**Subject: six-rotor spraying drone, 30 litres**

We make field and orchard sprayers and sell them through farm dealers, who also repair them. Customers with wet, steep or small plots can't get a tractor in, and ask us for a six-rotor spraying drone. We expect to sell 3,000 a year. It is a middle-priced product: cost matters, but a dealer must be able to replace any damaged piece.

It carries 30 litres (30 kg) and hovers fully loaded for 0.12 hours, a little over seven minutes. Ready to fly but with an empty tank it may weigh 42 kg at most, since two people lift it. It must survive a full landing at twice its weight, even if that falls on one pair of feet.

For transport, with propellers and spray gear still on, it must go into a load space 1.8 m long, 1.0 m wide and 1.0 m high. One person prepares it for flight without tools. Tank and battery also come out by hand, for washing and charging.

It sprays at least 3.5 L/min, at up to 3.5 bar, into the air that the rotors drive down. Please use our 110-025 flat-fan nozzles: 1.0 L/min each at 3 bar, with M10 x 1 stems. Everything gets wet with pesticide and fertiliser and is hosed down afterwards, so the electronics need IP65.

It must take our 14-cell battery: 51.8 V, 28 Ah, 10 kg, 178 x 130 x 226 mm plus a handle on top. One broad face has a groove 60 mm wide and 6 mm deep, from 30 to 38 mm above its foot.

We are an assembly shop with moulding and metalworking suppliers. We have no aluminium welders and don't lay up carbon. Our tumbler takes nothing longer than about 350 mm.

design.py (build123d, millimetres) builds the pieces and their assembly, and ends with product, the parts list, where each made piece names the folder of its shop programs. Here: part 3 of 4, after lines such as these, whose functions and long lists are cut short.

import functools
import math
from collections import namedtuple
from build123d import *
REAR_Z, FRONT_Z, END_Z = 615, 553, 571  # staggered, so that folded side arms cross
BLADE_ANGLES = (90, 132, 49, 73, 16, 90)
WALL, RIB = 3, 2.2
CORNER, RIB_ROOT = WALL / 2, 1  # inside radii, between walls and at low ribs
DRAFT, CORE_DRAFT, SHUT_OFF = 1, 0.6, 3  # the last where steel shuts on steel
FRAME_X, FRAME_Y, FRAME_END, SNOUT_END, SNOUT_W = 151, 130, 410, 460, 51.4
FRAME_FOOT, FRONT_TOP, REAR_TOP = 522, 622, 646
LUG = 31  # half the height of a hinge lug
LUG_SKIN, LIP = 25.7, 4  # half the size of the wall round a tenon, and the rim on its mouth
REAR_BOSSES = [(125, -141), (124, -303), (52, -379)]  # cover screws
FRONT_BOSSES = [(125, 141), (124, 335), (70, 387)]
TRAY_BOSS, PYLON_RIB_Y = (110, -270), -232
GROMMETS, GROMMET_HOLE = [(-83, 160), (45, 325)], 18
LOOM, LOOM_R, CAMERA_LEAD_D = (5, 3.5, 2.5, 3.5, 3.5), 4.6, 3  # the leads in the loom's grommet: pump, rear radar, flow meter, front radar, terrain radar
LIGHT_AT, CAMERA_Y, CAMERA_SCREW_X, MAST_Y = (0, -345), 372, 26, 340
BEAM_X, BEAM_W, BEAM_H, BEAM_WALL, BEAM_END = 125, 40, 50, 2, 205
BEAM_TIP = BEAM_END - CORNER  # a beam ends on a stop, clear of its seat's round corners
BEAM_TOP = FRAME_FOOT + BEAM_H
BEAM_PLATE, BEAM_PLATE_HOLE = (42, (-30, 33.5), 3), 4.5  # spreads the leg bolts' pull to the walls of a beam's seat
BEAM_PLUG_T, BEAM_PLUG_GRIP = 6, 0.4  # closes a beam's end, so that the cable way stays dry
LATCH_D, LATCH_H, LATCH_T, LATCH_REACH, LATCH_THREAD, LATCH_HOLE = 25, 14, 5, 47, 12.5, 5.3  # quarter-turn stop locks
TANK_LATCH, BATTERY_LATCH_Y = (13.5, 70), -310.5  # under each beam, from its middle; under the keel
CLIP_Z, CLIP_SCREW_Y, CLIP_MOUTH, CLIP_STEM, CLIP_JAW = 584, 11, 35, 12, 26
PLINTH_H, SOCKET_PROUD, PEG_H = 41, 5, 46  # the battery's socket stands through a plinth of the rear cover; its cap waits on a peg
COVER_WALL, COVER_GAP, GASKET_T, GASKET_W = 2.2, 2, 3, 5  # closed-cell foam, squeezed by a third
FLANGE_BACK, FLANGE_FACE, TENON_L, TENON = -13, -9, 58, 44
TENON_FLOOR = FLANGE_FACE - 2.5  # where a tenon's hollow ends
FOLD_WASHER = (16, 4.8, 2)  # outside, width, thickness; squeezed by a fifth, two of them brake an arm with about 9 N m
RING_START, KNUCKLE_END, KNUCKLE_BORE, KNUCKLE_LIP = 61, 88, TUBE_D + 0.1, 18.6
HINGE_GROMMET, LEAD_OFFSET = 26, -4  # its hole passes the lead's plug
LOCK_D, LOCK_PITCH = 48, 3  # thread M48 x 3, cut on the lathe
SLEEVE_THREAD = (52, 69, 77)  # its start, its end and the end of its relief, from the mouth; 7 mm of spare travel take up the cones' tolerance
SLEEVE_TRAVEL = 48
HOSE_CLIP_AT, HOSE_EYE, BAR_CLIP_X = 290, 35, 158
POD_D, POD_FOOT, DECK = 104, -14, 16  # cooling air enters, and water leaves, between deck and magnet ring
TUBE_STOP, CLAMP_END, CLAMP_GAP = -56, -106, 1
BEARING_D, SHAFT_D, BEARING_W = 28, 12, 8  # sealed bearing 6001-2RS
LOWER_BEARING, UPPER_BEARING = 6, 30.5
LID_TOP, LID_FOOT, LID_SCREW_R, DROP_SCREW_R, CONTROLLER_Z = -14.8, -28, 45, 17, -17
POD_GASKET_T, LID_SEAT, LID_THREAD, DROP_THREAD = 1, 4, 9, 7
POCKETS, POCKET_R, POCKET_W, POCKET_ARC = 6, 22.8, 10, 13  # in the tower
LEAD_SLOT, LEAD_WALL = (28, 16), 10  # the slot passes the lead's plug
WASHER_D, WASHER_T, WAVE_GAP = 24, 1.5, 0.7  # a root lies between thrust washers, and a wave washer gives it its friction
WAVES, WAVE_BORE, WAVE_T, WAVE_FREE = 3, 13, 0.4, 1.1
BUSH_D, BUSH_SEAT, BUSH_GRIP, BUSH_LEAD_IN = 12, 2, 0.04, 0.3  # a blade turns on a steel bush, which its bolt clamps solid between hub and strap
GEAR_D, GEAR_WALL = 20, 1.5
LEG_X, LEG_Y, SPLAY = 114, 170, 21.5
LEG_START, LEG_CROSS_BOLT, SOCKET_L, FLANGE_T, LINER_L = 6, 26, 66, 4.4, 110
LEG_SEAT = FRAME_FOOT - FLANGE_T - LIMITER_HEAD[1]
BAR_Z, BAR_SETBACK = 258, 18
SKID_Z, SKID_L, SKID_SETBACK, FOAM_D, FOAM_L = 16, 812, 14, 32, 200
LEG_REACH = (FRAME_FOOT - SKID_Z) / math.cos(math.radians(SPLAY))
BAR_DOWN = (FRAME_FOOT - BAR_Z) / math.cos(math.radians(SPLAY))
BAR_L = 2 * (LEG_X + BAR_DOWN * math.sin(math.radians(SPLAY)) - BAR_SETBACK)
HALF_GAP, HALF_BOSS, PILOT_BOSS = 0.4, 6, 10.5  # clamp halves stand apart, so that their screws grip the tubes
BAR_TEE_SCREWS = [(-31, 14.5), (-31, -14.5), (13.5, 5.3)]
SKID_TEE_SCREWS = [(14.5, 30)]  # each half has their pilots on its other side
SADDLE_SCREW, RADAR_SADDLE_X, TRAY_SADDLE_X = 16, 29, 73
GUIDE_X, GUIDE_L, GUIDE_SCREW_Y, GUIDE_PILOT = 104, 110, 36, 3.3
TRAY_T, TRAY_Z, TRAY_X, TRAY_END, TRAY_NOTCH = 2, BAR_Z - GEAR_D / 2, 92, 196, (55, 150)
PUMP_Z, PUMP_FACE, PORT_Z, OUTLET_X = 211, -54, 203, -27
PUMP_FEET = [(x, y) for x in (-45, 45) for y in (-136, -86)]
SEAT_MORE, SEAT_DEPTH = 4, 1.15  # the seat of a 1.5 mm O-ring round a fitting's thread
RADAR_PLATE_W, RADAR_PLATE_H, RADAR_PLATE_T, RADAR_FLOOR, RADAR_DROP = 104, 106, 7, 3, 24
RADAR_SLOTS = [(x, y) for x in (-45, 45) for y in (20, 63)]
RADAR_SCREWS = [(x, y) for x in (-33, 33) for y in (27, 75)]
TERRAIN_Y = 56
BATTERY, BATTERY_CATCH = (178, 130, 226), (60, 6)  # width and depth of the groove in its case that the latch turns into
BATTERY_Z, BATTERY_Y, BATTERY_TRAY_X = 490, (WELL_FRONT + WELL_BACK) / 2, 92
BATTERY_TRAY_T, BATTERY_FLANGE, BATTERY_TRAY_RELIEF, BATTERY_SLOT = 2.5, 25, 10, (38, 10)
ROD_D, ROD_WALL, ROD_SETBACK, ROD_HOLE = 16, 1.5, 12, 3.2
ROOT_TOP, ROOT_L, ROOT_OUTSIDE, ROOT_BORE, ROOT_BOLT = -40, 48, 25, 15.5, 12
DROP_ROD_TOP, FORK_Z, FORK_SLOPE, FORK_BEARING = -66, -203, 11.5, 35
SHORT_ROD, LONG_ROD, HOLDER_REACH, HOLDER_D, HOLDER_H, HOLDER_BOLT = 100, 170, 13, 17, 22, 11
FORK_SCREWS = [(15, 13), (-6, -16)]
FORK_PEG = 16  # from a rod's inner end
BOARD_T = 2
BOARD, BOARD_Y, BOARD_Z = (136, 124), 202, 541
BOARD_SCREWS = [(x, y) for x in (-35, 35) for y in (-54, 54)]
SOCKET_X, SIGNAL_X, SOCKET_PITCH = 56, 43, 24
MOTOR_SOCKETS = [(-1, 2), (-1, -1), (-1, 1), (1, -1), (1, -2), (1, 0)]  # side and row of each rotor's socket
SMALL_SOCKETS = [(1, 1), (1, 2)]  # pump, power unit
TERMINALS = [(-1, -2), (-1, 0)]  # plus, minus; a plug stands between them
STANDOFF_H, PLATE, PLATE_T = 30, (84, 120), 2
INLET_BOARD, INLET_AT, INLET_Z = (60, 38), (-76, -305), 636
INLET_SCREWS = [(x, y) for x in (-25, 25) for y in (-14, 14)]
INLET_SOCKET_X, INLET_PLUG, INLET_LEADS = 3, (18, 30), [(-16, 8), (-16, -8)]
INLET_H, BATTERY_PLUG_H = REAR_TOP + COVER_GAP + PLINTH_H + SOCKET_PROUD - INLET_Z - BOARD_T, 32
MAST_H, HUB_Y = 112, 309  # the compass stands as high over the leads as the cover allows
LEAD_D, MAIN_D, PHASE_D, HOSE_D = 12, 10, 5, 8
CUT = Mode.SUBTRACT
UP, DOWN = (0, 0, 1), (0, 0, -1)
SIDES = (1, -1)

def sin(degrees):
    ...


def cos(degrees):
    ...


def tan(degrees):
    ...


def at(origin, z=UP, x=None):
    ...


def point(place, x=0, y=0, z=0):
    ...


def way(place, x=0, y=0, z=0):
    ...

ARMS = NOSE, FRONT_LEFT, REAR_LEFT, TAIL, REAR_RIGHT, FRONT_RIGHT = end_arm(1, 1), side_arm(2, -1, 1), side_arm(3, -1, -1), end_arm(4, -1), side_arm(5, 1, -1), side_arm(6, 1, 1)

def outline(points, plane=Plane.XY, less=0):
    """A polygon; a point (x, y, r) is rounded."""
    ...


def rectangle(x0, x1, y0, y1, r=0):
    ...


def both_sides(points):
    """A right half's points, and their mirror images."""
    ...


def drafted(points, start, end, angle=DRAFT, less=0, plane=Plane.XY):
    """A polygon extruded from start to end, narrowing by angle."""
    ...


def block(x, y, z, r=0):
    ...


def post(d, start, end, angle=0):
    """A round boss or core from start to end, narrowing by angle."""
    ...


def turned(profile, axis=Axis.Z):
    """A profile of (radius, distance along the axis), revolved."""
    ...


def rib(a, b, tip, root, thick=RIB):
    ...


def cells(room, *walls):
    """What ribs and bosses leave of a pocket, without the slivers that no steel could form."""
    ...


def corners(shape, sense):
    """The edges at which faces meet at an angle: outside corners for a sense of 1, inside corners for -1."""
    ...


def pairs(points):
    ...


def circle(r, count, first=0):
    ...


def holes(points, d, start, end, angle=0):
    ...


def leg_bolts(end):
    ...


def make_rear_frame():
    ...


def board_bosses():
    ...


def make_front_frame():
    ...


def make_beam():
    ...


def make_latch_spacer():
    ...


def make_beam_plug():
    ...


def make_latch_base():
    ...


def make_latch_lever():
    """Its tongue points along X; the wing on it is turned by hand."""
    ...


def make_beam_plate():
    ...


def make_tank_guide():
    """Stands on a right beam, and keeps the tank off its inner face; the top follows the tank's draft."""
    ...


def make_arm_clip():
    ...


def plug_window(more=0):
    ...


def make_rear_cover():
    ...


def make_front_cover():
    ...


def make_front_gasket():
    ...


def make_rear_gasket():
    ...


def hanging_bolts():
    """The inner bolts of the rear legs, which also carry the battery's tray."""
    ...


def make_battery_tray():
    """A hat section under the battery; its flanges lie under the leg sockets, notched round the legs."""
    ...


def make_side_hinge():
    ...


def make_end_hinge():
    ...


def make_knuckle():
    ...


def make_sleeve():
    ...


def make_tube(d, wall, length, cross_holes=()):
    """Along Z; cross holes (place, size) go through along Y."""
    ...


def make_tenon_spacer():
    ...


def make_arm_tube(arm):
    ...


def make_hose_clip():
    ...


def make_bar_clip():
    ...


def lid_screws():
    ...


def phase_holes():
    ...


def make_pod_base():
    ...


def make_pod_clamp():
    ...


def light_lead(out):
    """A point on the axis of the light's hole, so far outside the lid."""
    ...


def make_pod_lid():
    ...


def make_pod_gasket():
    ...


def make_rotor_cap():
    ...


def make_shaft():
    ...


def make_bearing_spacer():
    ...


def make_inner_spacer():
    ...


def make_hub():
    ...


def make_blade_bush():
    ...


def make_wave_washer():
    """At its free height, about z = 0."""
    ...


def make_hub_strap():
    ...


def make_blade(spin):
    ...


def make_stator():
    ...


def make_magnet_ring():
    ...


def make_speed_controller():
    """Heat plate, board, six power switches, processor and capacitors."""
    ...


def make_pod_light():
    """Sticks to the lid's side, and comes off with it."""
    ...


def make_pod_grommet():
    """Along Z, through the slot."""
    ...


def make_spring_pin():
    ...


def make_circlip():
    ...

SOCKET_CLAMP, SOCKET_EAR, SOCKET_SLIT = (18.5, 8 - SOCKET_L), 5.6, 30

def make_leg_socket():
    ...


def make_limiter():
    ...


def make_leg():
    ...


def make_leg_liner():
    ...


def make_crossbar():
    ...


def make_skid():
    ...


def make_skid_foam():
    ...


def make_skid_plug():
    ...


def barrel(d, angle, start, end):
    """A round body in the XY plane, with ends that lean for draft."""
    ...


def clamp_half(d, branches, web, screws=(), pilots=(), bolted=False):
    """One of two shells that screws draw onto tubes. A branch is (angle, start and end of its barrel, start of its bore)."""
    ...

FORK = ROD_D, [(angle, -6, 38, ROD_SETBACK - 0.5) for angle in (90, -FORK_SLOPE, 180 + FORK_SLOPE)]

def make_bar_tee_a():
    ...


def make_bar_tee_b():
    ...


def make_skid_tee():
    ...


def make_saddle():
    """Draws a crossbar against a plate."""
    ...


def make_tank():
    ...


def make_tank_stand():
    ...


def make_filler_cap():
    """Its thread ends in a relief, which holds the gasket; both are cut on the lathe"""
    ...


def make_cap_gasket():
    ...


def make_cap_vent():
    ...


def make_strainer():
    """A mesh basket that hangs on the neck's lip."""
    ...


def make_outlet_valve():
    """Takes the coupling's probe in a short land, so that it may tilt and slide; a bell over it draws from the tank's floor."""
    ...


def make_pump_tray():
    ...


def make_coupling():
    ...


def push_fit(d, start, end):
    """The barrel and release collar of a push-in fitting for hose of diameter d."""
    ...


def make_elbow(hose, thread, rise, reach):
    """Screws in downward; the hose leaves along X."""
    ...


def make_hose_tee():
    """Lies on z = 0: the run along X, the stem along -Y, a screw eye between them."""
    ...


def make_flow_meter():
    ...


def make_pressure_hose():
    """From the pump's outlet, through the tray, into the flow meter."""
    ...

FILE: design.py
def make_pump():
    """Motor along -Y from the head's face; the feet hang from the tray."""
    top, port = TRAY_Z - TRAY_T - PUMP_Z, PORT_Z - PUMP_Z
    with BuildPart() as pump:
        add(drafted(rectangle(-38, 38, -32, 30, 10), 0, 40, 0, plane=Plane.XZ))
        add(turned([(0, 40), (30, 40), (30, 56), (26, 58), (26, 112), (23, 124, 4), (0, 124)], Axis((0, 0, 0), (0, -1, 0))))
        add([block((-51, 51), (y - PUMP_FACE - 7, y - PUMP_FACE + 7), (top - 4, top), 5) for y in (PUMP_FEET[0][1], PUMP_FEET[1][1])] + [block((-16, 16), (-88, -25), (20, top))])
        add([push_fit(12, (0, 0, port), (0, 16, port)), push_fit(8, (OUTLET_X, 0, port), (OUTLET_X, 16, port))])
        add([post(5.5, (x, 0, z), (x, 2, z)) for x, z in ((-29, 21), (29, 21), (29, -23), (-29, -23), (0, 22))])
        add([post(12, (0, 4, port), (0, 16, port)), post(8, (0, -12, port), (0, 5, port)), post(6, (OUTLET_X, -12, port), (OUTLET_X, 16, port)), post(8, (OUTLET_X, 4, port), (OUTLET_X, 16, port)), block((OUTLET_X - 5, 8), (-16, -8), (port - 6, port + 6))], mode=CUT)
        add(turned([(0, 22), (18, 22), (18, 40), (4.03, 40), (4.03, 58), (23, 58), (23, 108), (4.03, 108), (4.03, 118.1), (1, 118.1), (1, 124), (0, 124)], Axis((0, 0, 0), (0, -1, 0))), mode=CUT)
        holes([(x, y - PUMP_FACE) for x, y in PUMP_FEET], 4.5, top, top - 4)
    return pump.part


def make_pump_rotor():
    with BuildPart() as rotor:
        add(turned([(0, 26), (4, 26), (4, 58.1), (22, 58.1), (22, 107.9), (4, 107.9), (4, 118), (0, 118)], Axis((0, 0, 0), (0, -1, 0))))
        add(post(24, (2, -26, 0), (2, -36, 0)))
    return rotor.part


def radar_saddle_screws():
    return [(side * RADAR_SADDLE_X, y) for side in SIDES for y in (-SADDLE_SCREW, SADDLE_SCREW)]


def make_radar_plate():
    """Origin behind the crossbar's axis; Y up."""
    x, foot, top = RADAR_PLATE_W / 2, -RADAR_DROP, RADAR_PLATE_H - RADAR_DROP
    rim = both_sides([(16, foot + 7), (21, foot), (x - 12, foot), (x, foot + 14), (x, top - 8), (x - 8, top), (30, top), (27, top - 2)])
    with BuildPart() as plate:
        add(drafted(rim, 0, RADAR_PLATE_T))
        bosses = [post(7, (px, py, RADAR_PLATE_T), (px, py, 0), -DRAFT) for px, py in RADAR_SCREWS]
        ribs = [rib((-x, y), (x, y), RADAR_PLATE_T, 0) for y in (42, 5)] + [rib((px, 27), (px, top), RADAR_PLATE_T, 0) for px in (-33, 0, 33)]
        add(cells(drafted(rim, RADAR_PLATE_T, RADAR_FLOOR, DRAFT, 2), *bosses, *ribs), mode=CUT)
        add([drafted(rectangle(px - 2.6, px + 2.6, py - 8, py + 8, 2.5), 0, RADAR_FLOOR, 0) for px, py in RADAR_SLOTS], mode=CUT)
        holes(radar_saddle_screws(), 4.5, 0, RADAR_FLOOR)
        holes(RADAR_SCREWS, 2.4, 0, RADAR_PLATE_T)
    return plate.part


def make_radar():
    with BuildPart() as radar:
        add(drafted(both_sides([(27, 22), (38, 34), (38, 68), (27, 80)]), 0, 20, 4))
        fillet(radar.edges().group_by(Axis.Z)[-1], 2)
        add([block((-38, 38), (22, 80), (0, 3), 4), post(9, (0, 24, 9), (0, 13, 9))])
        holes(RADAR_SCREWS, 3.2, 0, 3)
        holes(RADAR_SCREWS, 6.4, 3, 25)
    return radar.part


@functools.cache
def adapter_moulding():
    spigot = ROOT_TOP - 2 * ROOT_BOLT
    with BuildPart() as adapter:
        add(turned([(9.3, LID_FOOT), (23, LID_FOOT), (22.8, LID_FOOT - 4), (12.8, LID_FOOT - 4), (12.5, ROOT_TOP), (ROD_D / 2 + 0.1, ROOT_TOP), (ROD_D / 2 - 0.2, spigot), (4.4, spigot), (4.8, ROOT_TOP + 3), (9.1, ROOT_TOP + 3.2)]))
        add(drafted(rectangle(-30, -22.5, -10, 10), LID_FOOT, LID_FOOT - 5, -CORE_DRAFT), mode=CUT)  # a flat for the gate
        holes(circle(DROP_SCREW_R, 3), 3.4, LID_FOOT, LID_FOOT - 4)
    return adapter.part


def make_drop_adapter():
    with BuildPart() as adapter:
        add(adapter_moulding())
        add(post(3.2, (0, -12, ROOT_TOP - ROOT_BOLT), (0, 12, ROOT_TOP - ROOT_BOLT)), mode=CUT)
    return adapter.part


def make_drop_root():
    """Lets the drop bend when it is struck."""
    r = ROOT_OUTSIDE / 2
    with BuildPart() as root:
        add(turned([(ROOT_BORE / 2, 0), (r, 0), (r, -19), (r - 1.5, -22), (r - 1.5, 22 - ROOT_L), (r, 19 - ROOT_L), (r, 4 - ROOT_L), (r - 2, -ROOT_L), (ROOT_BORE / 2, -ROOT_L)]))
        add([post(3.2, (0, -r, z), (0, r, z)) for z in (-ROOT_BOLT, ROOT_BOLT - ROOT_L)], mode=CUT)
    return root.part


DROP_ROD_L, DROP_ROD_BOLT = DROP_ROD_TOP - FORK_Z - ROD_SETBACK, DROP_ROD_TOP - (ROOT_TOP - ROOT_L + ROOT_BOLT)


def make_drop_rod():
    return make_tube(ROD_D, ROD_WALL, DROP_ROD_L, [(DROP_ROD_BOLT, ROD_HOLE)])


def rod_holes(length):
    return [(FORK_PEG, ROD_HOLE), (length - HOLDER_BOLT, ROD_HOLE)]


def make_short_rod():
    return make_tube(ROD_D, ROD_WALL, SHORT_ROD, rod_holes(SHORT_ROD))


def make_long_rod():
    return make_tube(ROD_D, ROD_WALL, LONG_ROD, rod_holes(LONG_ROD))


def make_fork_half():
    web = both_sides([(10, -21, 3), (30, -15), (32, 2), (19, 17), (10, 32)])
    reach = ROD_SETBACK + FORK_PEG
    with BuildPart() as half:
        add(clamp_half(*FORK, web, FORK_SCREWS, [(-x, y) for x, y in FORK_SCREWS], True))
        # Pegs keep the nozzles pointing down
        add([post(ROD_HOLE - 0.1, (x, y, ROD_D / 2 + 0.5), (x, y, ROD_D / 2 - 2.5), 2) for x, y in pairs([(reach * cos(FORK_SLOPE), -reach * sin(FORK_SLOPE))])])
    return half.part


def holder_bolt():
    return -(HOLDER_REACH + HOLDER_BOLT) * cos(FORK_SLOPE), (HOLDER_REACH + HOLDER_BOLT) * sin(FORK_SLOPE)


@functools.cache
def holder_moulding():
    """The nozzle hangs along -Y; a cored spigot goes into the rod, which comes down from -X."""
    bore, angle = ROD_D - 2 * ROD_WALL - 0.2, 180 - FORK_SLOPE
    with BuildPart() as holder:
        add([post(HOLDER_D, (0, -HOLDER_H / 2, 0), (0, HOLDER_H / 2, 0)), barrel(ROD_D - 0.4, angle, 0, HOLDER_REACH), barrel(bore, angle, 0, HOLDER_REACH + 2 * HOLDER_BOLT)])
        for face in SIDES:
            add([Rot(0, 0, angle) * drafted(rectangle(start, end, -w, w, 1), face * 1.2, face * 9, -DRAFT) for start, end, w in ((8.6, 11, 4.2), (14, 20, 3.4), (28, 33, 3.4))], mode=CUT)
            holes([holder_bolt()], ROD_HOLE, 0, face * 9, -DRAFT)
        add(post(8.6, (0, HOLDER_H / 2, 0), (0, -HOLDER_H / 2, 0), CORE_DRAFT), mode=CUT)
        add([post(10 + SEAT_MORE, (0, end * HOLDER_H / 2, 0), (0, end * (HOLDER_H / 2 - SEAT_DEPTH), 0), DRAFT) for end in SIDES], mode=CUT)
    return holder.part


def make_nozzle_holder():
    with BuildPart() as holder:
        add(holder_moulding())
        add(post(10, (0, HOLDER_H / 2, 0), (0, -HOLDER_H / 2, 0)), mode=CUT)  # M10 x 1
    return holder.part


def make_nozzle_body():
    """With its drip valve on +X, and a spigot for the cap."""
    with BuildPart() as body:
        add(turned([(2.5, 8), (5, 8), (5, 0), (8, 0), (8, -4), (6, -5), (6, -17), (9, -20), (9, -46), (8, -46), (8, -60), (2.5, -60)]))
        add(turned([(0, -13), (8, -13), (11, -4), (13, 8), (13, 19, 2), (7, 20), (7, 26), (0, 26)], Axis((0, 0, -32), (1, 0, 0))))
        holes([(0, 0)], 5, 8, -60)
    return body.part


def make_nozzle_cap():
    with BuildPart() as cap:
        add(turned([(8, 0), (12, 0), (14, -6), (14, -20, 3), (7, -24), (6, -33, 2), (0.8, -33), (0.8, -30), (2.5, -28), (2.5, -13), (8, -13)]))
        add([block((side * 11, side * 17), (-2, 2), (-20, -7), 1.5) for side in SIDES])
    return cap.part


# ---------------------------------------------------------------- electrics


def plate_outline(size):
    return rectangle(-size[0] / 2, size[0] / 2, -size[1] / 2, size[1] / 2, 4)


def make_plate(size, thickness, screws, d=3.2):
    with BuildPart() as plate:
        extrude(outline(plate_outline(size)), thickness, UP)
        holes(screws, d, 0, thickness)
    return plate.part


def socket_at(side, row):
    return side * SOCKET_X, row * SOCKET_PITCH


MOTOR_PINS, SMALL_PINS, INLET_PINS = (10.9, 4.6), (7.2, 4.5), (15, 7)  # pitch and hole: XT90, upright XT60, battery socket

TERMINAL_PINS = [(x, y) for x in (-5, 0, 5) for y in (-5, 0, 5) if x or y]
TERMINAL_HOLE, LEAD_HOLE, COMMAND_SOCKET = 2.2, 8, (20, 3)


def make_distribution_board():
    with BuildPart() as board:
        add(make_plate(BOARD, BOARD_T, BOARD_SCREWS))
        for sockets, (pitch, d) in ((MOTOR_SOCKETS, MOTOR_PINS), (SMALL_SOCKETS, SMALL_PINS)):
            holes([(x, y + end * pitch / 2) for x, y in (socket_at(*s) for s in sockets) for end in SIDES], d, 0, BOARD_T)
        holes([(x + px, y + py) for x, y in (socket_at(*s) for s in TERMINALS) for px, py in TERMINAL_PINS], TERMINAL_HOLE, 0, BOARD_T)
    return board.part


def make_inlet_board():
    with BuildPart() as board:
        add(make_plate(INLET_BOARD, BOARD_T, INLET_SCREWS))
        holes([(INLET_SOCKET_X, end * INLET_PINS[0] / 2) for end in SIDES], INLET_PINS[1], 0, BOARD_T)
        holes(INLET_LEADS, LEAD_HOLE, 0, BOARD_T)
    return board.part


def make_controller_plate():
    return make_plate(PLATE, PLATE_T, BOARD_SCREWS, 3.4)


def keyed(w, length):
    return [(-w / 2, -length / 2), (w / 2, -length / 2), (w / 2, length / 2 - w / 4), (w / 4, length / 2), (-w / 4, length / 2), (-w / 2, length / 2 - w / 4)]


def make_socket(w, length, height, pins):
    with BuildPart() as socket:
        add([drafted(keyed(w, length), 0, height, 0), *(post(pins[1] - 0.2, (0, end * pins[0] / 2, 0), (0, end * pins[0] / 2, -BOARD_T - 1.5)) for end in SIDES)])
        add(drafted(keyed(w, length), height, height - 9, 0, 1.2), mode=CUT)
    return socket.part


def make_plug(w, length, height):
    with BuildPart() as plug:
        add([drafted(keyed(w, length), 0, height, 0), drafted(keyed(w, length), 0, -8.5, 0, 1.17)])
    return plug.part


def make_battery_socket():
    """Potted, with a flange that presses the seal against the cover."""
    flange = INLET_H - SOCKET_PROUD - COVER_WALL - COVER_GAP
    with BuildPart() as socket:
        add(make_socket(*INLET_PLUG, INLET_H, INLET_PINS))
        add(Pos(-INLET_AT[0] - INLET_SOCKET_X, -INLET_AT[1], 0) * drafted(plug_window(GASKET_W), flange - 2.5, flange, 0))
    return socket.part


def make_battery_plug():
    """Ribbed for the fingers; its cores leave on -X."""
    w, length = INLET_PLUG
    with BuildPart() as plug:
        add(make_plug(w, length, BATTERY_PLUG_H))
        add([block((-w / 4, w / 4), (-length / 2 - 1.5, length / 2 + 1.5), (BATTERY_PLUG_H - z - 2, BATTERY_PLUG_H - z)) for z in (0, 6, 12, 18)])
    return plug.part


def make_socket_cap():
    with BuildPart() as cap:
        add(drafted(keyed(*INLET_PLUG), 0.5 - SOCKET_PROUD, 6, 0, -2))
        add(drafted(keyed(*INLET_PLUG), -SOCKET_PROUD, 0, 0, 0.2), mode=CUT)
        add(block((0, INLET_PLUG[0] + 4), (-6, 6), (3, 6), 3))
    return cap.part


def make_terminal():
    """Its two cheeks keep the lug from turning."""
    with BuildPart() as terminal:
        add([block((-7, 7), (side * 6.7, side * 8.5), (0, 13)) for side in SIDES])
        add([block((-7, 7), (-7, 7), (0, 9)), *(post(2, (x, y, 0), (x, y, -BOARD_T - 1.5)) for x, y in TERMINAL_PINS)])
        holes([(0, 0)], 6, 9, 0.5)
    return terminal.part


def make_cable_lug():
    """Bent up, with its barrel on -X."""
    with BuildPart() as lug:
        add([block((-14, 7), (-6.5, 6.5), (0, 1.6), 2), post(9, (-13, 0, 0), (-13, 0, 18))])
        holes([(0, 0)], 6.4, 0, 2)
    return lug.part


def make_standoff():
    with BuildPart() as standoff:
        add([drafted(circle(3.1, 6), 0, STANDOFF_H, 0), post(3, (0, 0, 0), (0, 0, -7))])
        holes([(0, 0)], 3, STANDOFF_H, STANDOFF_H - 8)
    return standoff.part


def make_module(w, length, height):
    """A cased unit with a row of sockets at each end."""
    with BuildPart() as unit:
        add(block((-w / 2, w / 2), (-length / 2, length / 2), (0, height), 3))
        chamfer(unit.edges().group_by(Axis.Z)[-1], 1)
        add([block((side * (w / 2 - 2), side * (w / 2 + 1)), (6 - length / 2, length / 2 - 6), (3, height - 4)) for side in SIDES], mode=CUT)
    return unit.part


def make_antenna_tray():
    with BuildPart() as tray:
        add(turned([(1.75, 0), (5.5, 0), (8.7, MAST_H - 3), (33, MAST_H - 3), (33.1, MAST_H), (6.3, MAST_H), (3.4, 10), (1.65, 10)]))
        with PolarLocations(0, 4):
            add(drafted(rectangle(7, 28, -1.2, 1.2), MAST_H - 2, MAST_H - 26, CORE_DRAFT) & drafted([(0, MAST_H - 2), (27, MAST_H - 2), (26.9, MAST_H - 5), (10, MAST_H - 21), (0, MAST_H - 21)], -3, 3, 0, plane=Plane.XZ))
        fillet(corners(tray.part, -1), RIB_ROOT)
    return tray.part


def make_antenna():
    return turned([(0, 0), (31, 0), (31, 11, 6), (0, 14)])


def make_camera():
    """Looks along +Y, with a lamp on each side of its lens."""
    with BuildPart() as camera:
        add([block((-32, 32), (-7, 7), (-3, 0), 4), block((-16, 16), (-12, 12), (-12, -3)), drafted(rectangle(-42, 42, -42, -12, 10), 10, -22, 0, plane=Plane.XZ)])
        add([post(d, (x, 22, -27), (x, 26, -27)) for x, d in ((0, 20), (-27, 16), (27, 16))])
        holes(pairs([(CAMERA_SCREW_X, 0)]), 3.2, 0, -3)
        holes(pairs([(CAMERA_SCREW_X, 0)]), 7, -3, -45)
    return camera.part


def make_tail_light():
    return turned([(0, 0), (15, 0), (14, -8, 4), (0, -9)])


def make_grommet(bore, hole, wall):
    """Its flange lies on the wall's upper face."""
    r, rim = hole / 2, hole / 2 + 1.5
    return turned([(bore / 2, -2.5), (r - 0.4, -2.5), (r + 0.7, -0.5), (r + 0.7, 0), (r, 0), (r, wall), (rim, wall), (rim, wall + 2), (bore / 2, wall + 2)])


def loom_places():
    return circle(LOOM_R, len(LOOM), 90)


def make_loom_grommet():
    with BuildPart() as grommet:
        add(make_grommet(0, GROMMET_HOLE, WALL))
        for place, d in zip(loom_places(), LOOM):
            holes([place], d, -WALL, 2 * WALL)
    return grommet.part


def plug_seal_sketch():
    with BuildSketch() as collar:
        add(outline(plug_window(GASKET_W)))
        add(Pos(INLET_AT[0] + INLET_SOCKET_X, INLET_AT[1]) * outline(keyed(*INLET_PLUG)), mode=CUT)
    return collar.sketch


def make_plug_seal():
    with BuildPart() as seal:
        extrude(plug_seal_sketch(), GASKET_T, UP)
    return seal.part


def make_battery():
    w, depth, height = BATTERY
    with BuildPart() as battery:
        add(block((-w / 2, w / 2), (-depth / 2, depth / 2), (0, height), 8))
        chamfer(battery.edges().filter_by(Plane.XY), 3)
        add(drafted([(-55, height), (55, height), (50, height + 34, 8), (-50, height + 34, 8)], -10, 10, 0, plane=Plane.XZ))
        add(drafted(rectangle(-42, 42, height + 0.5, height + 23, 5), -11, 11, 0, plane=Plane.XZ), mode=CUT)
        add([block((-w / 2 + 14, w / 2 - 14), (side * (depth / 2 - 1), side * depth), (z, z + 4)) for side in SIDES for z in (70, 100, 130, 160)], mode=CUT)
        (wide, deep), top = BATTERY_CATCH, END_Z - LUG - LATCH_H - BATTERY_Z
        add(block((-wide / 2, wide / 2), (-depth, deep - depth / 2), (top - LATCH_T - 0.8, top + 2)), mode=CUT)
    return battery.part


# ---------------------------------------------------------------- standard parts

HEADS = {"ISO4762": {3: (5.5, 3), 4: (7, 4), 5: (8.5, 5), 6: (10, 6), 8: (13, 8)}, "ISO7380": {3: (5.7, 1.65), 4: (7.6, 2.2), 5: (9.5, 2.75), 6: (10.5, 3.3)}, "TAPPING": {2.9: (5.5, 2.4), 3.5: (6.6, 2.9), 4.2: (8, 3.5)}}
WASHERS = {6: (6.4, 12, 1.6)}  # bore, outside, thickness
LARGE_WASHER = (15, 4.85, 1.2)  # outside, width, thickness
NUTS = {3: (5.5, 2.4, 4), 4: (7, 3.2, 5), 5: (8, 4.7, 6.2), 6: (10, 5.2, 7)}


def make_screw(kind, d, length):
    head, height = HEADS[kind][d]
    crown = {"ISO4762": [(head / 2, 0.9 * height), (0.45 * head, height)], "ISO7380": [(head / 2, 0.15 * height), (0.4 * head, 0.6 * height), (0.25 * head, height)], "TAPPING": [(head / 2, 0.58 * height), (0.33 * head, height)]}[kind]
    tip = [(0.1 * d, -length), (d / 2, 0.8 * d - length)] if kind == "TAPPING" else [(0.39 * d, -length), (d / 2, 0.12 * d - length)]
    with BuildPart() as screw:
        revolve(outline([(0, -length), *tip, (d / 2, 0), (head / 2, 0), *crown, (0, height)], Plane.XZ))
        add(drafted(circle(d * (0.46 if kind == "ISO4762" else 0.34), 6), height, 0.45 * height, 0), mode=CUT)
    return screw.part


def make_nut(d):
    flats, body, height = NUTS[d]
    with BuildPart() as nut:
        add([drafted(circle(flats / 2 / cos(30), 6), 0, body, 0), post(0.94 * flats, (0, 0, body), (0, 0, height), 20)])
        holes([(0, 0)], d, 0, height)
    return nut.part


def make_standard(name):
    kind, size = name.split()
    numbers = [float(n) for n in size.lstrip("M").split("x")]
    if kind in HEADS:
        return make_screw(kind, *numbers)
    if kind == "ISO10511":
        return make_nut(*numbers)
    if kind == "INSERT":
        return turned(rectangle(numbers[0] / 2, numbers[0] / 2 + 0.5, -numbers[1], 0))
    if kind == "ORING":
        return Solid.make_torus(sum(numbers) / 2, numbers[1] / 2)
    bore, outside, thickness = WASHERS[numbers[0]]
    return make_tube(outside, (outside - bore) / 2, thickness)


# ---------------------------------------------------------------- pieces

NYLON, ALLOY, SHEET = "PA6-GF30", "aluminium 6061-T6", "aluminium 5052-H32"
BLACK, ORANGE, ANODISED = "#1b1c1f plastic", "#f07a22 plastic", "#18191b anodised"


def thread(male, d, pitch, start, end):
    return {"male": male, "d": d, "pitch": pitch, "from": start, "to": end}


def made(make, material, finish, **more):
    return make, {"folder": make.__name__.removeprefix("make_"), "material": material, "finish": finish, **more}


def bought(make, name, finish, grams, *sizes, **more):
    return functools.partial(make, *sizes), {"bought": name, "finish": finish, "grams": grams, **more}


def standard(name):
    return functools.partial(make_standard, name), {"bought": name}


MOTOR = "frameless outrunner motor 96 x 20, 36 slots, 42 poles, 100 rpm/V, 52 V 110 A"
PUMP_BAR = 3.5
PUMP = f"diaphragm pump with brushless motor and driver, 8 L/min, {PUMP_BAR} bar, 52 V 150 W"
NOZZLE = "flat-fan nozzle 110-025 with drip valve, strainer and cap"
LATCH = "quarter-turn stop lock with four spring detents, 25 x 60, tapped M5"
PIECES = {
    "Front frame": made(make_front_frame, NYLON, BLACK),
    "Rear frame": made(make_rear_frame, NYLON, BLACK),
    "Beam": made(make_beam, "aluminium 6063-T6", ANODISED),
    "Beam plate": made(make_beam_plate, "structural steel S355", "zinc steel"),
    "Latch spacer": made(make_latch_spacer, ALLOY, ANODISED),
    "Beam plug": made(make_beam_plug, "rubber EPDM", "black rubber"),
    "Tank guide": made(make_tank_guide, NYLON, BLACK),
    "Arm clip": made(make_arm_clip, "TPU", BLACK),  # 72 Shore D
    "Front cover": made(make_front_cover, "ASA", ORANGE),
    "Rear cover": made(make_rear_cover, "ASA", ORANGE),
    "Front gasket": made(make_front_gasket, "foam", "black foam"),
    "Rear gasket": made(make_rear_gasket, "foam", "black foam"),
    "Plug seal": made(make_plug_seal, "foam", "black foam"),
    "Battery tray": made(make_battery_tray, SHEET, ANODISED),
    "Side hinge": made(make_side_hinge, NYLON, BLACK),
    "End hinge": made(make_end_hinge, NYLON, BLACK),
    "Tenon spacer": made(make_tenon_spacer, ALLOY, ANODISED),
    "Knuckle": made(make_knuckle, NYLON, BLACK, threads=[thread(True, LOCK_D, LOCK_PITCH, [RING_START + 2, 0, 0], [KNUCKLE_END, 0, 0])]),
    "Sleeve": made(make_sleeve, NYLON, BLACK, threads=[thread(False, LOCK_D, LOCK_PITCH, [0, 0, SLEEVE_THREAD[0]], [0, 0, SLEEVE_THREAD[1]])]),
    "Hose clip": made(make_hose_clip, "TPU", BLACK),
    "Bar clip": made(make_bar_clip, "TPU", BLACK),
    "Pod base": made(make_pod_base, ALLOY, ANODISED),
    "Pod clamp": made(make_pod_clamp, ALLOY, ANODISED),
    "Pod lid": made(make_pod_lid, ALLOY, ANODISED),
    "Pod gasket": made(make_pod_gasket, "rubber EPDM", "black rubber"),
    "Rotor cap": made(make_rotor_cap, ALLOY, ANODISED),
    "Shaft": made(make_shaft, "stainless steel 303", "stainless steel"),
    "Bearing spacer": made(make_bearing_spacer, ALLOY, "aluminium"),
    "Inner spacer": made(make_inner_spacer, ALLOY, "aluminium"),
    "Hub": made(make_hub, ALLOY, ANODISED),
    "Hub strap": made(make_hub_strap, SHEET, ANODISED),
    "Blade bush": made(make_blade_bush, "stainless steel 303", "stainless steel"),
    "Leg socket": made(make_leg_socket, NYLON, BLACK),
    "Leg": made(make_leg, ALLOY, ANODISED),
    "Leg liner": made(make_leg_liner, "PA6", BLACK),
    "Crossbar": made(make_crossbar, ALLOY, ANODISED),
    "Skid": made(make_skid, ALLOY, ANODISED),
    "Skid foam": made(make_skid_foam, "foam", "black foam"),
    "Bar tee a": made(make_bar_tee_a, NYLON, BLACK),
    "Bar tee b": made(make_bar_tee_b, NYLON, BLACK),
    "Skid tee": made(make_skid_tee, NYLON, BLACK),
    "Saddle": made(make_saddle, NYLON, BLACK),
    "Tank": made(make_tank, "HDPE", "#e9ebe8 plastic"),
    "Tank stand": made(make_tank_stand, "HDPE", BLACK),
    "Filler cap": made(make_filler_cap, "PP", BLACK),
    "Cap gasket": made(make_cap_gasket, "foam", "black foam"),
    "Pump tray": made(make_pump_tray, SHEET, ANODISED),
    "Coupling": made(make_coupling, "PP", BLACK),
    "Radar plate": made(make_radar_plate, NYLON, BLACK),
    "Drop adapter": made(make_drop_adapter, NYLON, BLACK),
    "Drop root": made(make_drop_root, "silicone", "black rubber"),
    "Drop rod": made(make_drop_rod, ALLOY, ANODISED),
    "Short rod": made(make_short_rod, ALLOY, ANODISED),
    "Long rod": made(make_long_rod, ALLOY, ANODISED),
    "Fork half": made(make_fork_half, NYLON, BLACK),
    "Nozzle holder": made(make_nozzle_holder, "PP", BLACK),
    "Distribution board": made(make_distribution_board, "FR4", "#14602e plastic"),
    "Inlet board": made(make_inlet_board, "FR4", "#14602e plastic"),
    "Controller plate": made(make_controller_plate, "ABS", "#3a3c40 plastic"),
    "Antenna tray": made(make_antenna_tray, "ABS", "#3a3c40 plastic"),
    "Side tube": bought(make_arm_tube, "carbon fibre tube 40 x 36 x 674", "#1d1e21 plastic", 250, FRONT_RIGHT, material="carbon fibre"),
    "End tube": bought(make_arm_tube, "carbon fibre tube 40 x 36 x 422", "#1d1e21 plastic", 157, NOSE, material="carbon fibre"),
    "Stator": bought(make_stator, MOTOR, "copper", 620),
    "Magnet ring": bought(make_magnet_ring, MOTOR, "#18191b paint", 200),
    "Bearing outer ring": (lambda: turned(rectangle(8.85, BEARING_D / 2, 0, BEARING_W)), {"bought": "BEARING 6001"}),
    "Bearing inner ring": (lambda: turned(rectangle(SHAFT_D / 2, 8.55, 0, BEARING_W)), {"bought": "BEARING 6001"}),
    "Circlip": bought(make_circlip, "internal circlip DIN 472 28 x 1.2", "blackened steel", 2, material="spring steel", flexible=True),
    "Tube pin": bought(make_spring_pin, "slotted spring pin ISO 8752 4 x 40", "stainless steel", 3, material="stainless spring steel 301", flexible=True),
    "Large washer": bought(make_tube, "large washer ISO 7093 M5", "stainless steel", 1.5, *LARGE_WASHER),
    "Blade washer": bought(make_tube, "plain-bearing thrust washer 12 x 24 x 1.5", "#3a3c40 plastic", 0.7, WASHER_D, (WASHER_D - BUSH_D - 0.2) / 2, WASHER_T, material="PA6"),
    "Wave washer": bought(make_wave_washer, f"wave spring washer {WAVE_BORE} x {WASHER_D} x {WAVE_T}, {WAVES} waves, {WAVE_FREE} mm free", "stainless steel", 1, material="stainless spring steel 301", flexible=True),
    "Fold washer": bought(make_tube, "polyurethane washer 6.4 x 16 x 2, 80 Shore A, self-adhesive", "black rubber", 0.4, *FOLD_WASHER, material="TPU"),
    "Limiter": bought(make_limiter, "headed compression limiter for M4, knurled", "zinc steel", 0.8, material="steel"),
    "Latch base": bought(make_latch_base, LATCH, "#18191b paint", 32, material="zinc", threads=[thread(False, 5, 0.8, [0, 0, 0], [0, 0, LATCH_THREAD])]),
    "Latch lever": bought(make_latch_lever, LATCH, "#18191b paint", 38, material="zinc"),
    "Speed controller": bought(make_speed_controller, "field-oriented speed controller, potted, 14 cells, 52 V, 80 A, 150 A peak", "#14602e paint", 110),
    "Pod light": bought(make_pod_light, "navigation light, green, 12 V 1 W", "#52e08c plastic", 12),
    "Blade ccw": bought(make_blade, "folding propeller blade 36 x 12 in, counter-clockwise", BLACK, 105, 1, material="carbon-filled nylon"),
    "Blade cw": bought(make_blade, "folding propeller blade 36 x 12 in, clockwise", BLACK, 105, -1, material="carbon-filled nylon"),
    "Skid plug": bought(make_skid_plug, "ribbed tube plug for 20 x 1.5 tube", "black rubber", 4, material="TPE"),
    "Cap vent": bought(make_cap_vent, "umbrella vent valve 8 mm", "black rubber", 1, material="silicone"),
    "Strainer": bought(make_strainer, "filler strainer basket, 50 mesh", "stainless steel", 20, material="stainless steel 316"),
    "Outlet valve": bought(make_outlet_valve, "spin-weld tank outlet with self-closing valve and strainer", BLACK, 18, material="HDPE"),
    "Suction elbow": bought(make_elbow, "push-in elbow M16 x 1.5 for 12 mm hose", BLACK, 22, 12, 16, 15, 24, threads=[thread(True, 16, 1.5, [0, 0, 0], [0, 0, -8])]),
    "Suction hose": bought(make_tube, "polyurethane hose 12 x 8", "clear", 3, 12, 2, 38, material="TPU"),
    "Pressure hose": bought(make_pressure_hose, "polyurethane hose 8 x 5", "clear", 5, material="TPU"),
    "Nozzle elbow": bought(make_elbow, "push-in elbow M10 x 1 for 8 mm hose", BLACK, 10, 8, 10, 15, 20, threads=[thread(True, 10, 1, [0, 0, 0], [0, 0, -8])]),
    "Hose tee": bought(make_hose_tee, "push-in tee for 8 mm hose", BLACK, 12),
    "Flow meter": bought(make_flow_meter, "turbine flow meter 0.3 to 10 L/min, 5 V", BLACK, 45),
    "Pump": bought(make_pump, PUMP, BLACK, 480),
    "Pump rotor": bought(make_pump_rotor, PUMP, "steel", 130),
    "Nozzle body": bought(make_nozzle_body, NOZZLE, BLACK, 24, threads=[thread(True, 10, 1, [0, 0, 0], [0, 0, 8])]),
    "Nozzle cap": bought(make_nozzle_cap, NOZZLE, "#1f8a70 plastic", 9),
    "Radar": bought(make_radar, "sealed 24 GHz radar module, CAN, 12 V 2 W", "#30353d plastic", 85),
    "Motor socket": bought(make_socket, "XT90 socket, 90 A, 120 A peak", "#e8b81c plastic", 9, 11, 22, 15, MOTOR_PINS),
    "Motor plug": bought(make_plug, "XT90 plug, 90 A, 120 A peak", "#e8b81c plastic", 9, 11, 22, 22),
    "Small socket": bought(make_socket, "XT60 socket, 30 A", "#e8b81c plastic", 4, 8, 16, 15, SMALL_PINS),
    "Small plug": bought(make_plug, "XT60 plug, 30 A", "#e8b81c plastic", 4, 8, 16, 16),
    "Battery socket": bought(make_battery_socket, "sealed anti-spark battery socket with panel flange, 200 A, 600 A peak", BLACK, 60),
    "Battery plug": bought(make_battery_plug, "angled anti-spark battery plug, 200 A, 600 A peak", BLACK, 35),
    "Socket cap": bought(make_socket_cap, "tethered dust cap 18 x 30", "black rubber", 6, material="silicone"),
    "Terminal": bought(make_terminal, "solder terminal M6 with twist stop, 250 A", "tin", 14, material="brass", threads=[thread(False, 6, 1, [0, 0, 9], [0, 0, 0.5])]),
    "Cable lug": bought(make_cable_lug, "angled cable lug 25 mm2 M6", "tin", 9, material="copper"),
    "Standoff": bought(make_standoff, "hexagon spacer M3 x 30, male and female", "brass", 6, material="brass",
                       threads=[thread(True, 3, 0.5, [0, 0, 0], [0, 0, -7]), thread(False, 3, 0.5, [0, 0, STANDOFF_H], [0, 0, STANDOFF_H - 8])]),
    "Flight controller": bought(make_module, "flight controller with inertial sensors and barometer, 5 V 3 W", "#2a2c30 paint", 87, 73, 46, 18),
    "Power unit": bought(make_module, "power management unit, 52 V to 12 V 3 A and 5 V 3 A", "#2a2c30 paint", 41, 54, 30, 14),
    "Receiver": bought(make_module, "radio and video link receiver 2.4 GHz, 12 V 2 W", "#55585e paint", 30, 52, 30, 13),
    "CAN hub": bought(make_module, "CAN bus hub module, 12 V 1 W", "#2a2c30 paint", 35, 60, 32, 15),
    "Antenna": bought(make_antenna, "satellite antenna with compass, 5 V 0.5 W", "#d8d8d8 plastic", 45),
    "Camera": bought(make_camera, "sealed camera with two lamps, 12 V 6 W", BLACK, 70),
    "Tail light": bought(make_tail_light, "status light, 5 V 0.5 W", "#30353d plastic", 14),
    "Grommet": bought(make_grommet, "split grommet 3 x 18", "black rubber", 2, CAMERA_LEAD_D, GROMMET_HOLE, WALL, material="rubber EPDM"),
    "Loom grommet": bought(make_loom_grommet, "split grommet for five leads, 18 mm", "black rubber", 2, material="rubber EPDM"),
    "Hinge grommet": bought(make_grommet, "split grommet 12 x 26", "black rubber", 4, LEAD_D, HINGE_GROMMET, FLANGE_FACE - TENON_FLOOR, material="rubber EPDM"),
    "Pod grommet": bought(make_pod_grommet, "split oval grommet 12 x 28 x 16", "black rubber", 5, material="rubber EPDM"),
    "Phase grommet": bought(make_grommet, "grommet 5 x 10", "black rubber", 1, PHASE_D, POCKET_W, WALL, material="silicone"),
    "Battery": bought(make_battery, "lithium battery pack in a hard case, 14 cells, 51.8 V 28 Ah 25 C, with protection board and thermistor", "#8d9092 paint", 10000),
    "Valve seal": standard("ORING 18x2.5"),  # the wetted O-rings are FKM
    "Suction seal": standard("ORING 16x1.5"),
    "Nozzle seal": standard("ORING 10x1.5"),
    "Sleeve ring": standard("ORING 40x2.5"),
    "Small insert": standard("INSERT M3x5"),
    "Tray insert": standard("INSERT M4x8"),
    "Pivot bolt": standard("ISO4762 M6x65"),
    "Blade bolt": standard("ISO4762 M8x30"),  # tightened on its bush to 15 N m
    "Terminal screw": standard("ISO7380 M6x8"),
    "Tenon bolt": standard("ISO4762 M5x65"),
    "Latch bolt": standard("ISO4762 M5x60"),
    "Shaft screw": standard("ISO7380 M5x12"),
    "Leg bolt": standard("ISO4762 M4x70"),  # A2-70 or stronger: they alone hold the frames to the beams
    "Liner bolt": standard("ISO4762 M4x35"),
    "Socket screw": standard("ISO4762 M4x20"),
    "Clamp screw": standard("ISO4762 M4x16"),
    "Bracket screw": standard("ISO4762 M4x12"),
    "Fork bolt": standard("ISO4762 M3x40"),
    "Skid bolt": standard("ISO4762 M3x35"),
    "Root bolt": standard("ISO4762 M3x30"),
    "Holder bolt": standard("ISO4762 M3x22"),
    "Tee bolt": standard("ISO4762 M3x16"),
    "Tee screw": standard("TAPPING 3.5x16"),
    "Lid screw": standard("ISO4762 M3x12"),
    "Adapter screw": standard("ISO4762 M3x10"),
    "Cover screw": standard("ISO4762 M3x8"),
    "Saddle screw": standard("TAPPING 4.2x13"),
    "Guide screw": standard("TAPPING 4.2x9.5"),
    "Radar screw": standard("TAPPING 2.9x9.5"),
    "Washer M6": standard("ISO7089 M6"),
    "Nut M3": standard("ISO10511 M3"),
    "Nut M4": standard("ISO10511 M4"),
    "Nut M5": standard("ISO10511 M5"),
    "Nut M6": standard("ISO10511 M6"),
}

# ---------------------------------------------------------------- places, in the order of assembly

PLACES = {piece: [] for piece in PIECES}
BODIES, JOINS, JOINTS, STOPS, DRIVES, CABLES = {"frame": []}, [], [], [], [], []
HOME = Location()


class Bench:
    """Notes each copy's place and body, and the step that puts it there."""

    def __init__(self, body="frame"):
        self.body, self.steps = body, []

    def copy(self, piece, place, body=None):
        PLACES[piece].append(place)
        BODIES.setdefault(body or self.body, []).append(name := f"{piece}-{len(PLACES[piece])}")
        return name

    def step(self, names, come, travel):
        self.steps.append({"put": names, "from": list(Vector(come).normalized()), "travel": travel} if self.steps else {"put": names})

    def put(self, piece, place, come=None, travel=40, body=None, join=None):
        """It comes from its own +Z, unless come says otherwise; join is (other copy, kind)."""
        name = self.copy(piece, place, body)
        self.step([name], come or way(place, z=1), travel)
        if join:
            JOINS.append([name, *join])
        return name

    def several(self, piece, place, points, z, face=1, travel=30):
        """Like parts at points of one level; they come from that level's face."""
        names = [self.copy(piece, place * at((x, y, z), (0, 0, face))) for x, y in points]
        self.step(names, way(place, z=face), travel)
        return names

    def bolt(self, screw, nut, place, points, head, tail, deep=15):
        """Screws whose heads bear at head, with nuts at tail."""
        face = 1 if head > tail else -1
        self.several(screw, place, points, head, face, abs(head - tail) + 16)
        self.several(nut, place, points, tail, -face, deep)

    def bolt_on_washers(self, screw, washer, thick, nut, place, points, head, deep=15):
        """Through a stack from -head to head, with a washer on each side."""
        face = math.copysign(1, head)
        for side in SIDES:
            self.several(washer, place, points, side * head, side * face, deep)
        seat = head + face * thick
        self.bolt(screw, nut, place, points, seat, -seat, deep)

    def past(self, *latches):
        """The last step is made with these latches open; gives their open setting."""
        levers = [BODIES[latch][0] for latch in latches]
        self.steps[-1]["aside"] = {lever: list(way(PLACES["Latch lever"][int(lever.split("-")[1]) - 1], x=LATCH_D / 2 - LATCH_REACH)) for lever in levers}
        return {latch: 90 for latch in latches}

    def add(self, name, group, come, travel):
        self.steps.append({"group": name, "steps": group.steps})
        self.step([f"@{name}"], come, travel)


def joint(name, kind, on, moves, place, axis, **more):
    JOINTS.append({"name": name, "type": kind, "on": on, "moves": moves, "at": list(point(place)), "axis": list(axis), **more})


def leg_place(side, end):
    return at((side * LEG_X, end * LEG_Y, FRAME_FOOT), (-side * sin(SPLAY), 0, cos(SPLAY)), (side * cos(SPLAY), 0, sin(SPLAY)))


def pod_place(arm):
    return arm.level * Pos(arm.length, 0, 0)


def fork_place(arm):
    side = math.copysign(1, point(arm.level).X)
    along = Vector(-side * sin(FORK_BEARING), cos(FORK_BEARING), 0)
    return at(point(pod_place(arm), z=FORK_Z), along.cross(Vector(UP)), along)


def radar_place(end):
    return at((0, end * (LEG_Y + GEAR_D / 2), BAR_Z), (0, end, 0), (-end, 0, 0))


CROSSBARS = ("Crossbar-1", "Crossbar-2")
TERRAIN = at((0, TERRAIN_Y, TRAY_Z - TRAY_T), DOWN, (-1, 0, 0))
BOARD_PLACE, INLET_PLACE = Pos(0, BOARD_Y, BOARD_Z), Pos(*INLET_AT, INLET_Z)
FRONT_FLOOR, PLATE_TOP = FRONT_Z - LUG_SKIN + WALL, BOARD_Z + BOARD_T + STANDOFF_H + PLATE_T


def fit_latch(line, name, place):
    base, lever = line.copy("Latch base", place), line.copy("Latch lever", place, name)
    line.step([base, lever], DOWN, 30)
    joint(name, "hinge", "frame", name, place, UP, holds_by=[base, lever])


def build_body(line):
    front, beams = line.put("Front frame", HOME), []
    for side in SIDES:
        bench, place = Bench(), at((side * BEAM_X, 0, FRAME_FOOT + BEAM_H / 2), UP, (side, 0, 0))
        beams.append(bench.put("Beam", place))
        for end in SIDES:
            bench.put("Beam plug", place * at((0, end * (BEAM_TIP - BEAM_PLUG_T), 0), (0, end, 0), (1, 0, 0)), join=(beams[-1], "glue"))
        bench.put("Latch spacer", place * Pos(*TANK_LATCH, BEAM_WALL - BEAM_H / 2), travel=60, join=(beams[-1], "glue"))
        line.add(f"beam {side}", bench, DOWN, 60)
        fit_latch(line, f"tank latch {len(beams)}", place * at((*TANK_LATCH, -BEAM_H / 2), DOWN, (-1, 0, 0)))
        line.several("Large washer", place, [TANK_LATCH], BEAM_H / 2)
        line.several("Latch bolt", place, [TANK_LATCH], BEAM_H / 2 + LARGE_WASHER[2], travel=70)
    rear = line.put("Rear frame", HOME, UP, 60)
    # The leg bolts hold the frames to the beams; the sealant round the cable slots never sets
    fit_latch(line, "battery latch", at((0, BATTERY_LATCH_Y, END_Z - LUG), DOWN, (0, 1, 0)))
    line.several("Large washer", HOME, [(0, BATTERY_LATCH_Y)], END_Z - LUG + WALL)
    line.several("Shaft screw", HOME, [(0, BATTERY_LATCH_Y)], END_Z - LUG + WALL + LARGE_WASHER[2])
    for frame, points, z in ((front, pairs(FRONT_BOSSES), FRONT_TOP + COVER_GAP), (front, board_bosses(), BOARD_Z), (rear, pairs(REAR_BOSSES), REAR_TOP + COVER_GAP)):
        JOINS.extend([insert, frame, "press"] for insert in line.several("Small insert", HOME, points, z))  # inserts are knurled, and melted in
    JOINS.extend([insert, rear, "press"] for insert in line.several("Tray insert", HOME, pairs([TRAY_BOSS]), LEG_SEAT, -1))
    for side in SIDES:
        guide = at((side * BEAM_X, 0, BEAM_TOP), UP, (side, 0, 0))
        line.put("Tank guide", guide)
        line.several("Guide screw", guide, [(0, end * GUIDE_SCREW_Y) for end in SIDES], 3)
    clips = {}
    for side in SIDES:
        for end, top in ((1, FRONT_TOP), (-1, REAR_TOP)):
            line.put("Beam plate", at((side * BEAM_X, end * LEG_Y, BEAM_TOP + WALL), UP, (end, 0, 0)), travel=80)
            clips[side, end] = line.put("Arm clip", at((side * (FRAME_X - 0.2), end * LEG_Y, CLIP_Z), (0, 0, end), (side, 0, 0)), (side, 0, 0))
            foot = at((side * FRAME_X, end * LEG_Y, CLIP_Z), (side, 0, 0), (0, 1, 0))
            line.bolt("Clamp screw", "Nut M4", foot, pairs([(CLIP_SCREW_Y, 0)]), 3.4, -WALL - (top - CLIP_Z + 3) * tan(CORE_DRAFT))
    return front, rear, clips

def build_gear(line):
    legs = {}
    for end in SIDES:
        trestle = Bench()
        bar = trestle.put("Crossbar", at((-BAR_L / 2, end * LEG_Y, BAR_Z), (1, 0, 0), DOWN))
        for side in SIDES:
            if end > 0:
                trestle.put("Bar clip", at((side * BAR_CLIP_X, LEG_Y, BAR_Z), (1, 0, 0), (0, 3, -HOSE_EYE)), (side, 0, 0), 60, join=(bar, "press"))
            top = leg_place(side, end)
            tee, tube, up = at(point(top, z=-BAR_DOWN), (0, -side, 0), (side, 0, 0)), top * at((0, 0, -LEG_START), DOWN, (1, 0, 0)), way(top, z=1)
            a = trestle.put("Bar tee a", tee, join=(bar, "clamp"))
            legs[side, end] = leg = trestle.put("Leg", tube, way(tee, z=-1))
            b = trestle.put("Bar tee b", tee, way(tee, z=-1), join=(bar, "clamp"))
            JOINS.extend([half, leg, "clamp"] for half in (a, b))
            trestle.several("Tee screw", tee, BAR_TEE_SCREWS, HALF_BOSS)
            trestle.put("Leg liner", tube, up, LINER_L + 10)
            socket = trestle.put("Leg socket", top, up, SOCKET_L + 10, join=(leg, "clamp"))
            limiters = trestle.several("Limiter", HOME, [(x, y) for x, y in leg_bolts(end) if x * side > 0], FRAME_FOOT - FLANGE_T, -1, 10)
            JOINS.extend([limiter, socket, "press"] for limiter in limiters)
            trestle.bolt("Liner bolt", "Nut M4", top * at((0, 0, -LEG_CROSS_BOLT), (0, 1, 0)), [(0, 0)], 13.68, -13.68)
            trestle.bolt("Socket screw", "Nut M4", top * at((SOCKET_CLAMP[0], 0, SOCKET_CLAMP[1]), (0, 1, 0)), [(0, 0)], SOCKET_EAR + 0.1, -SOCKET_EAR - 0.1)
        line.add(f"trestle {end}", trestle, DOWN, 60)
    line.steps.append({"put": [line.copy("Battery tray", HOME)], "path": [[0, 0, -100], [0, -350, 0]]})
    line.several("Bracket screw", HOME, pairs([TRAY_BOSS]), LEG_SEAT - BATTERY_TRAY_T, -1)
    others = [bolt for end in SIDES for bolt in leg_bolts(end) if bolt not in hanging_bolts()]
    for bolts, head in ((others, LEG_SEAT), (hanging_bolts(), LEG_SEAT - BATTERY_TRAY_T)):
        line.bolt("Leg bolt", "Nut M4", HOME, bolts, head, BEAM_TOP + WALL + BEAM_PLATE[2])
    for side in SIDES:
        tees = [at(point(leg_place(side, end), z=-LEG_REACH), way(leg_place(side, end), x=side), (0, 1, 0)) for end in SIDES]
        halves = [line.put("Skid tee", tee, join=(legs[side, end], "clamp")) for tee, end in zip(tees, SIDES)]
        skid_place = tees[1] * at((LEG_Y - SKID_L / 2, 0, 0), (1, 0, 0), (0, 1, 0))
        skid = line.put("Skid", skid_place, way(tees[0], z=-1))
        halves += [line.put("Skid tee", tee * Rot(0, 180, 0), join=(legs[side, end], "clamp")) for tee, end in zip(tees, SIDES)]
        JOINS.extend([half, skid, "clamp"] for half in halves)
        for tee in tees:
            for half in (tee, tee * Rot(0, 180, 0)):
                line.several("Tee screw", half, SKID_TEE_SCREWS, HALF_BOSS)
            line.bolt("Skid bolt", "Nut M3", tee, [(0, 0)], GEAR_D / 2 + 3.8, -GEAR_D / 2 - 3.8)
        for tip in (skid_place * Pos(0, 0, SKID_L), skid_place * Rot(180, 0, 0)):
            line.put("Skid foam", tip * Pos(0, 0, -FOAM_L), travel=FOAM_L + 10, join=(skid, "press"))
            line.put("Skid plug", tip, join=(skid, "press"))


def build_pod(arm):
    """Gives the pod's bench and its base."""
    n, pod = arm.number, pod_place(arm)
    rotor, bench = Pos(point(pod)) * Rot(0, 0, BLADE_ANGLES[n - 1]), Bench(f"arm {n}")
    base, inner_rings = bench.put("Pod base", pod), []
    bench.put("Pod grommet", pod * at((TUBE_STOP + LEAD_WALL, 0, 0), (-1, 0, 0), (0, 1, 0)), travel=70)
    bench.several("Phase grommet", pod, phase_holes(), DECK - WALL)
    for z in (LOWER_BEARING, UPPER_BEARING):
        outer, inner = bench.copy("Bearing outer ring", pod * Pos(0, 0, z)), bench.copy("Bearing inner ring", pod * Pos(0, 0, z), f"rotor {n}")
        bench.step([outer, inner], UP, 50)
        JOINS.append([outer, base, "press"])  # a push fit between shoulder, spacer and circlip
        inner_rings.append(inner)
        if z == LOWER_BEARING:
            between = pod * Pos(0, 0, z + BEARING_W)
            bench.step([bench.copy("Bearing spacer", between), bench.copy("Inner spacer", between, f"rotor {n}")], UP, 40)
    bench.put("Circlip", pod * Pos(0, 0, UPPER_BEARING + BEARING_W), join=(base, "snap"))
    stator = bench.put("Stator", pod, join=(base, "glue"))
    bell = Bench(f"rotor {n}")
    cap = bell.put("Rotor cap", rotor)
    shaft = bell.put("Shaft", rotor, travel=60, join=(cap, "press"))
    ring = bell.put("Magnet ring", rotor, DOWN, 50, join=(cap, "glue"))
    JOINS.extend([inner, shaft, "press"] for inner in inner_rings)  # a push fit, clamped by the shaft's screw
    bench.add(f"bell {n}", bell, UP, 50)
    bench.put("Large washer", rotor * at((0, 0, LOWER_BEARING), DOWN), body=bell.body)
    bench.put("Shaft screw", rotor * at((0, 0, LOWER_BEARING - LARGE_WASHER[2]), DOWN), body=bell.body)
    under = Bench(bench.body)
    lid = under.put("Pod lid", pod)
    under.put("Speed controller", pod * Pos(0, 0, CONTROLLER_Z), join=(lid, "glue"))  # bedded in heat-conducting potting
    under.put("Pod light", pod, way(pod, *(light_lead(1) - light_lead(0))), join=(lid, "glue"))
    under.put("Pod gasket", pod * Pos(0, 0, LID_TOP))
    bench.add(f"lid {n}", under, DOWN, 40)
    bench.several("Lid screw", pod, lid_screws(), LID_TOP - LID_SEAT, -1)
    joint(f"rotor {n}", "hinge", bench.body, bell.body, pod, (0, 0, arm.spin))
    DRIVES.append({"joint": f"rotor {n}", "by": [stator, ring], "rated": 5, "peak": 10.5, "speed": 24000, "brake": False})
    return bench, base


def parked(arm):
    """Rotor and blades as they stand for folding: the front pair's blades point outward, the others' along their arm."""
    out, n = way(arm.level, x=1), arm.number
    turn = {2: -90, 6: -90, 3: 82, 5: 98}.get(n, 90)
    return {f"rotor {n}": round(arm.spin * (math.degrees(math.atan2(out.Y, out.X)) + turn - BLADE_ANGLES[n - 1]) % 360, 1), f"blade {n}a": 90, f"blade {n}b": -90}


UNSCREWED = 360 * SLEEVE_TRAVEL / LOCK_PITCH


def before_folding(arm):
    """The rear arms fold first, over the open front arms."""
    after = {**parked(arm), f"sleeve {arm.number}": UNSCREWED}
    if arm in (REAR_LEFT, REAR_RIGHT):
        after |= parked(ARMS[1 if arm is REAR_LEFT else 5])
    if arm in (FRONT_LEFT, FRONT_RIGHT):
        rear = REAR_LEFT if arm is FRONT_LEFT else REAR_RIGHT
        after |= {**before_folding(rear), **parked(TAIL), f"fold {rear.number}": rear.fold}
    return after
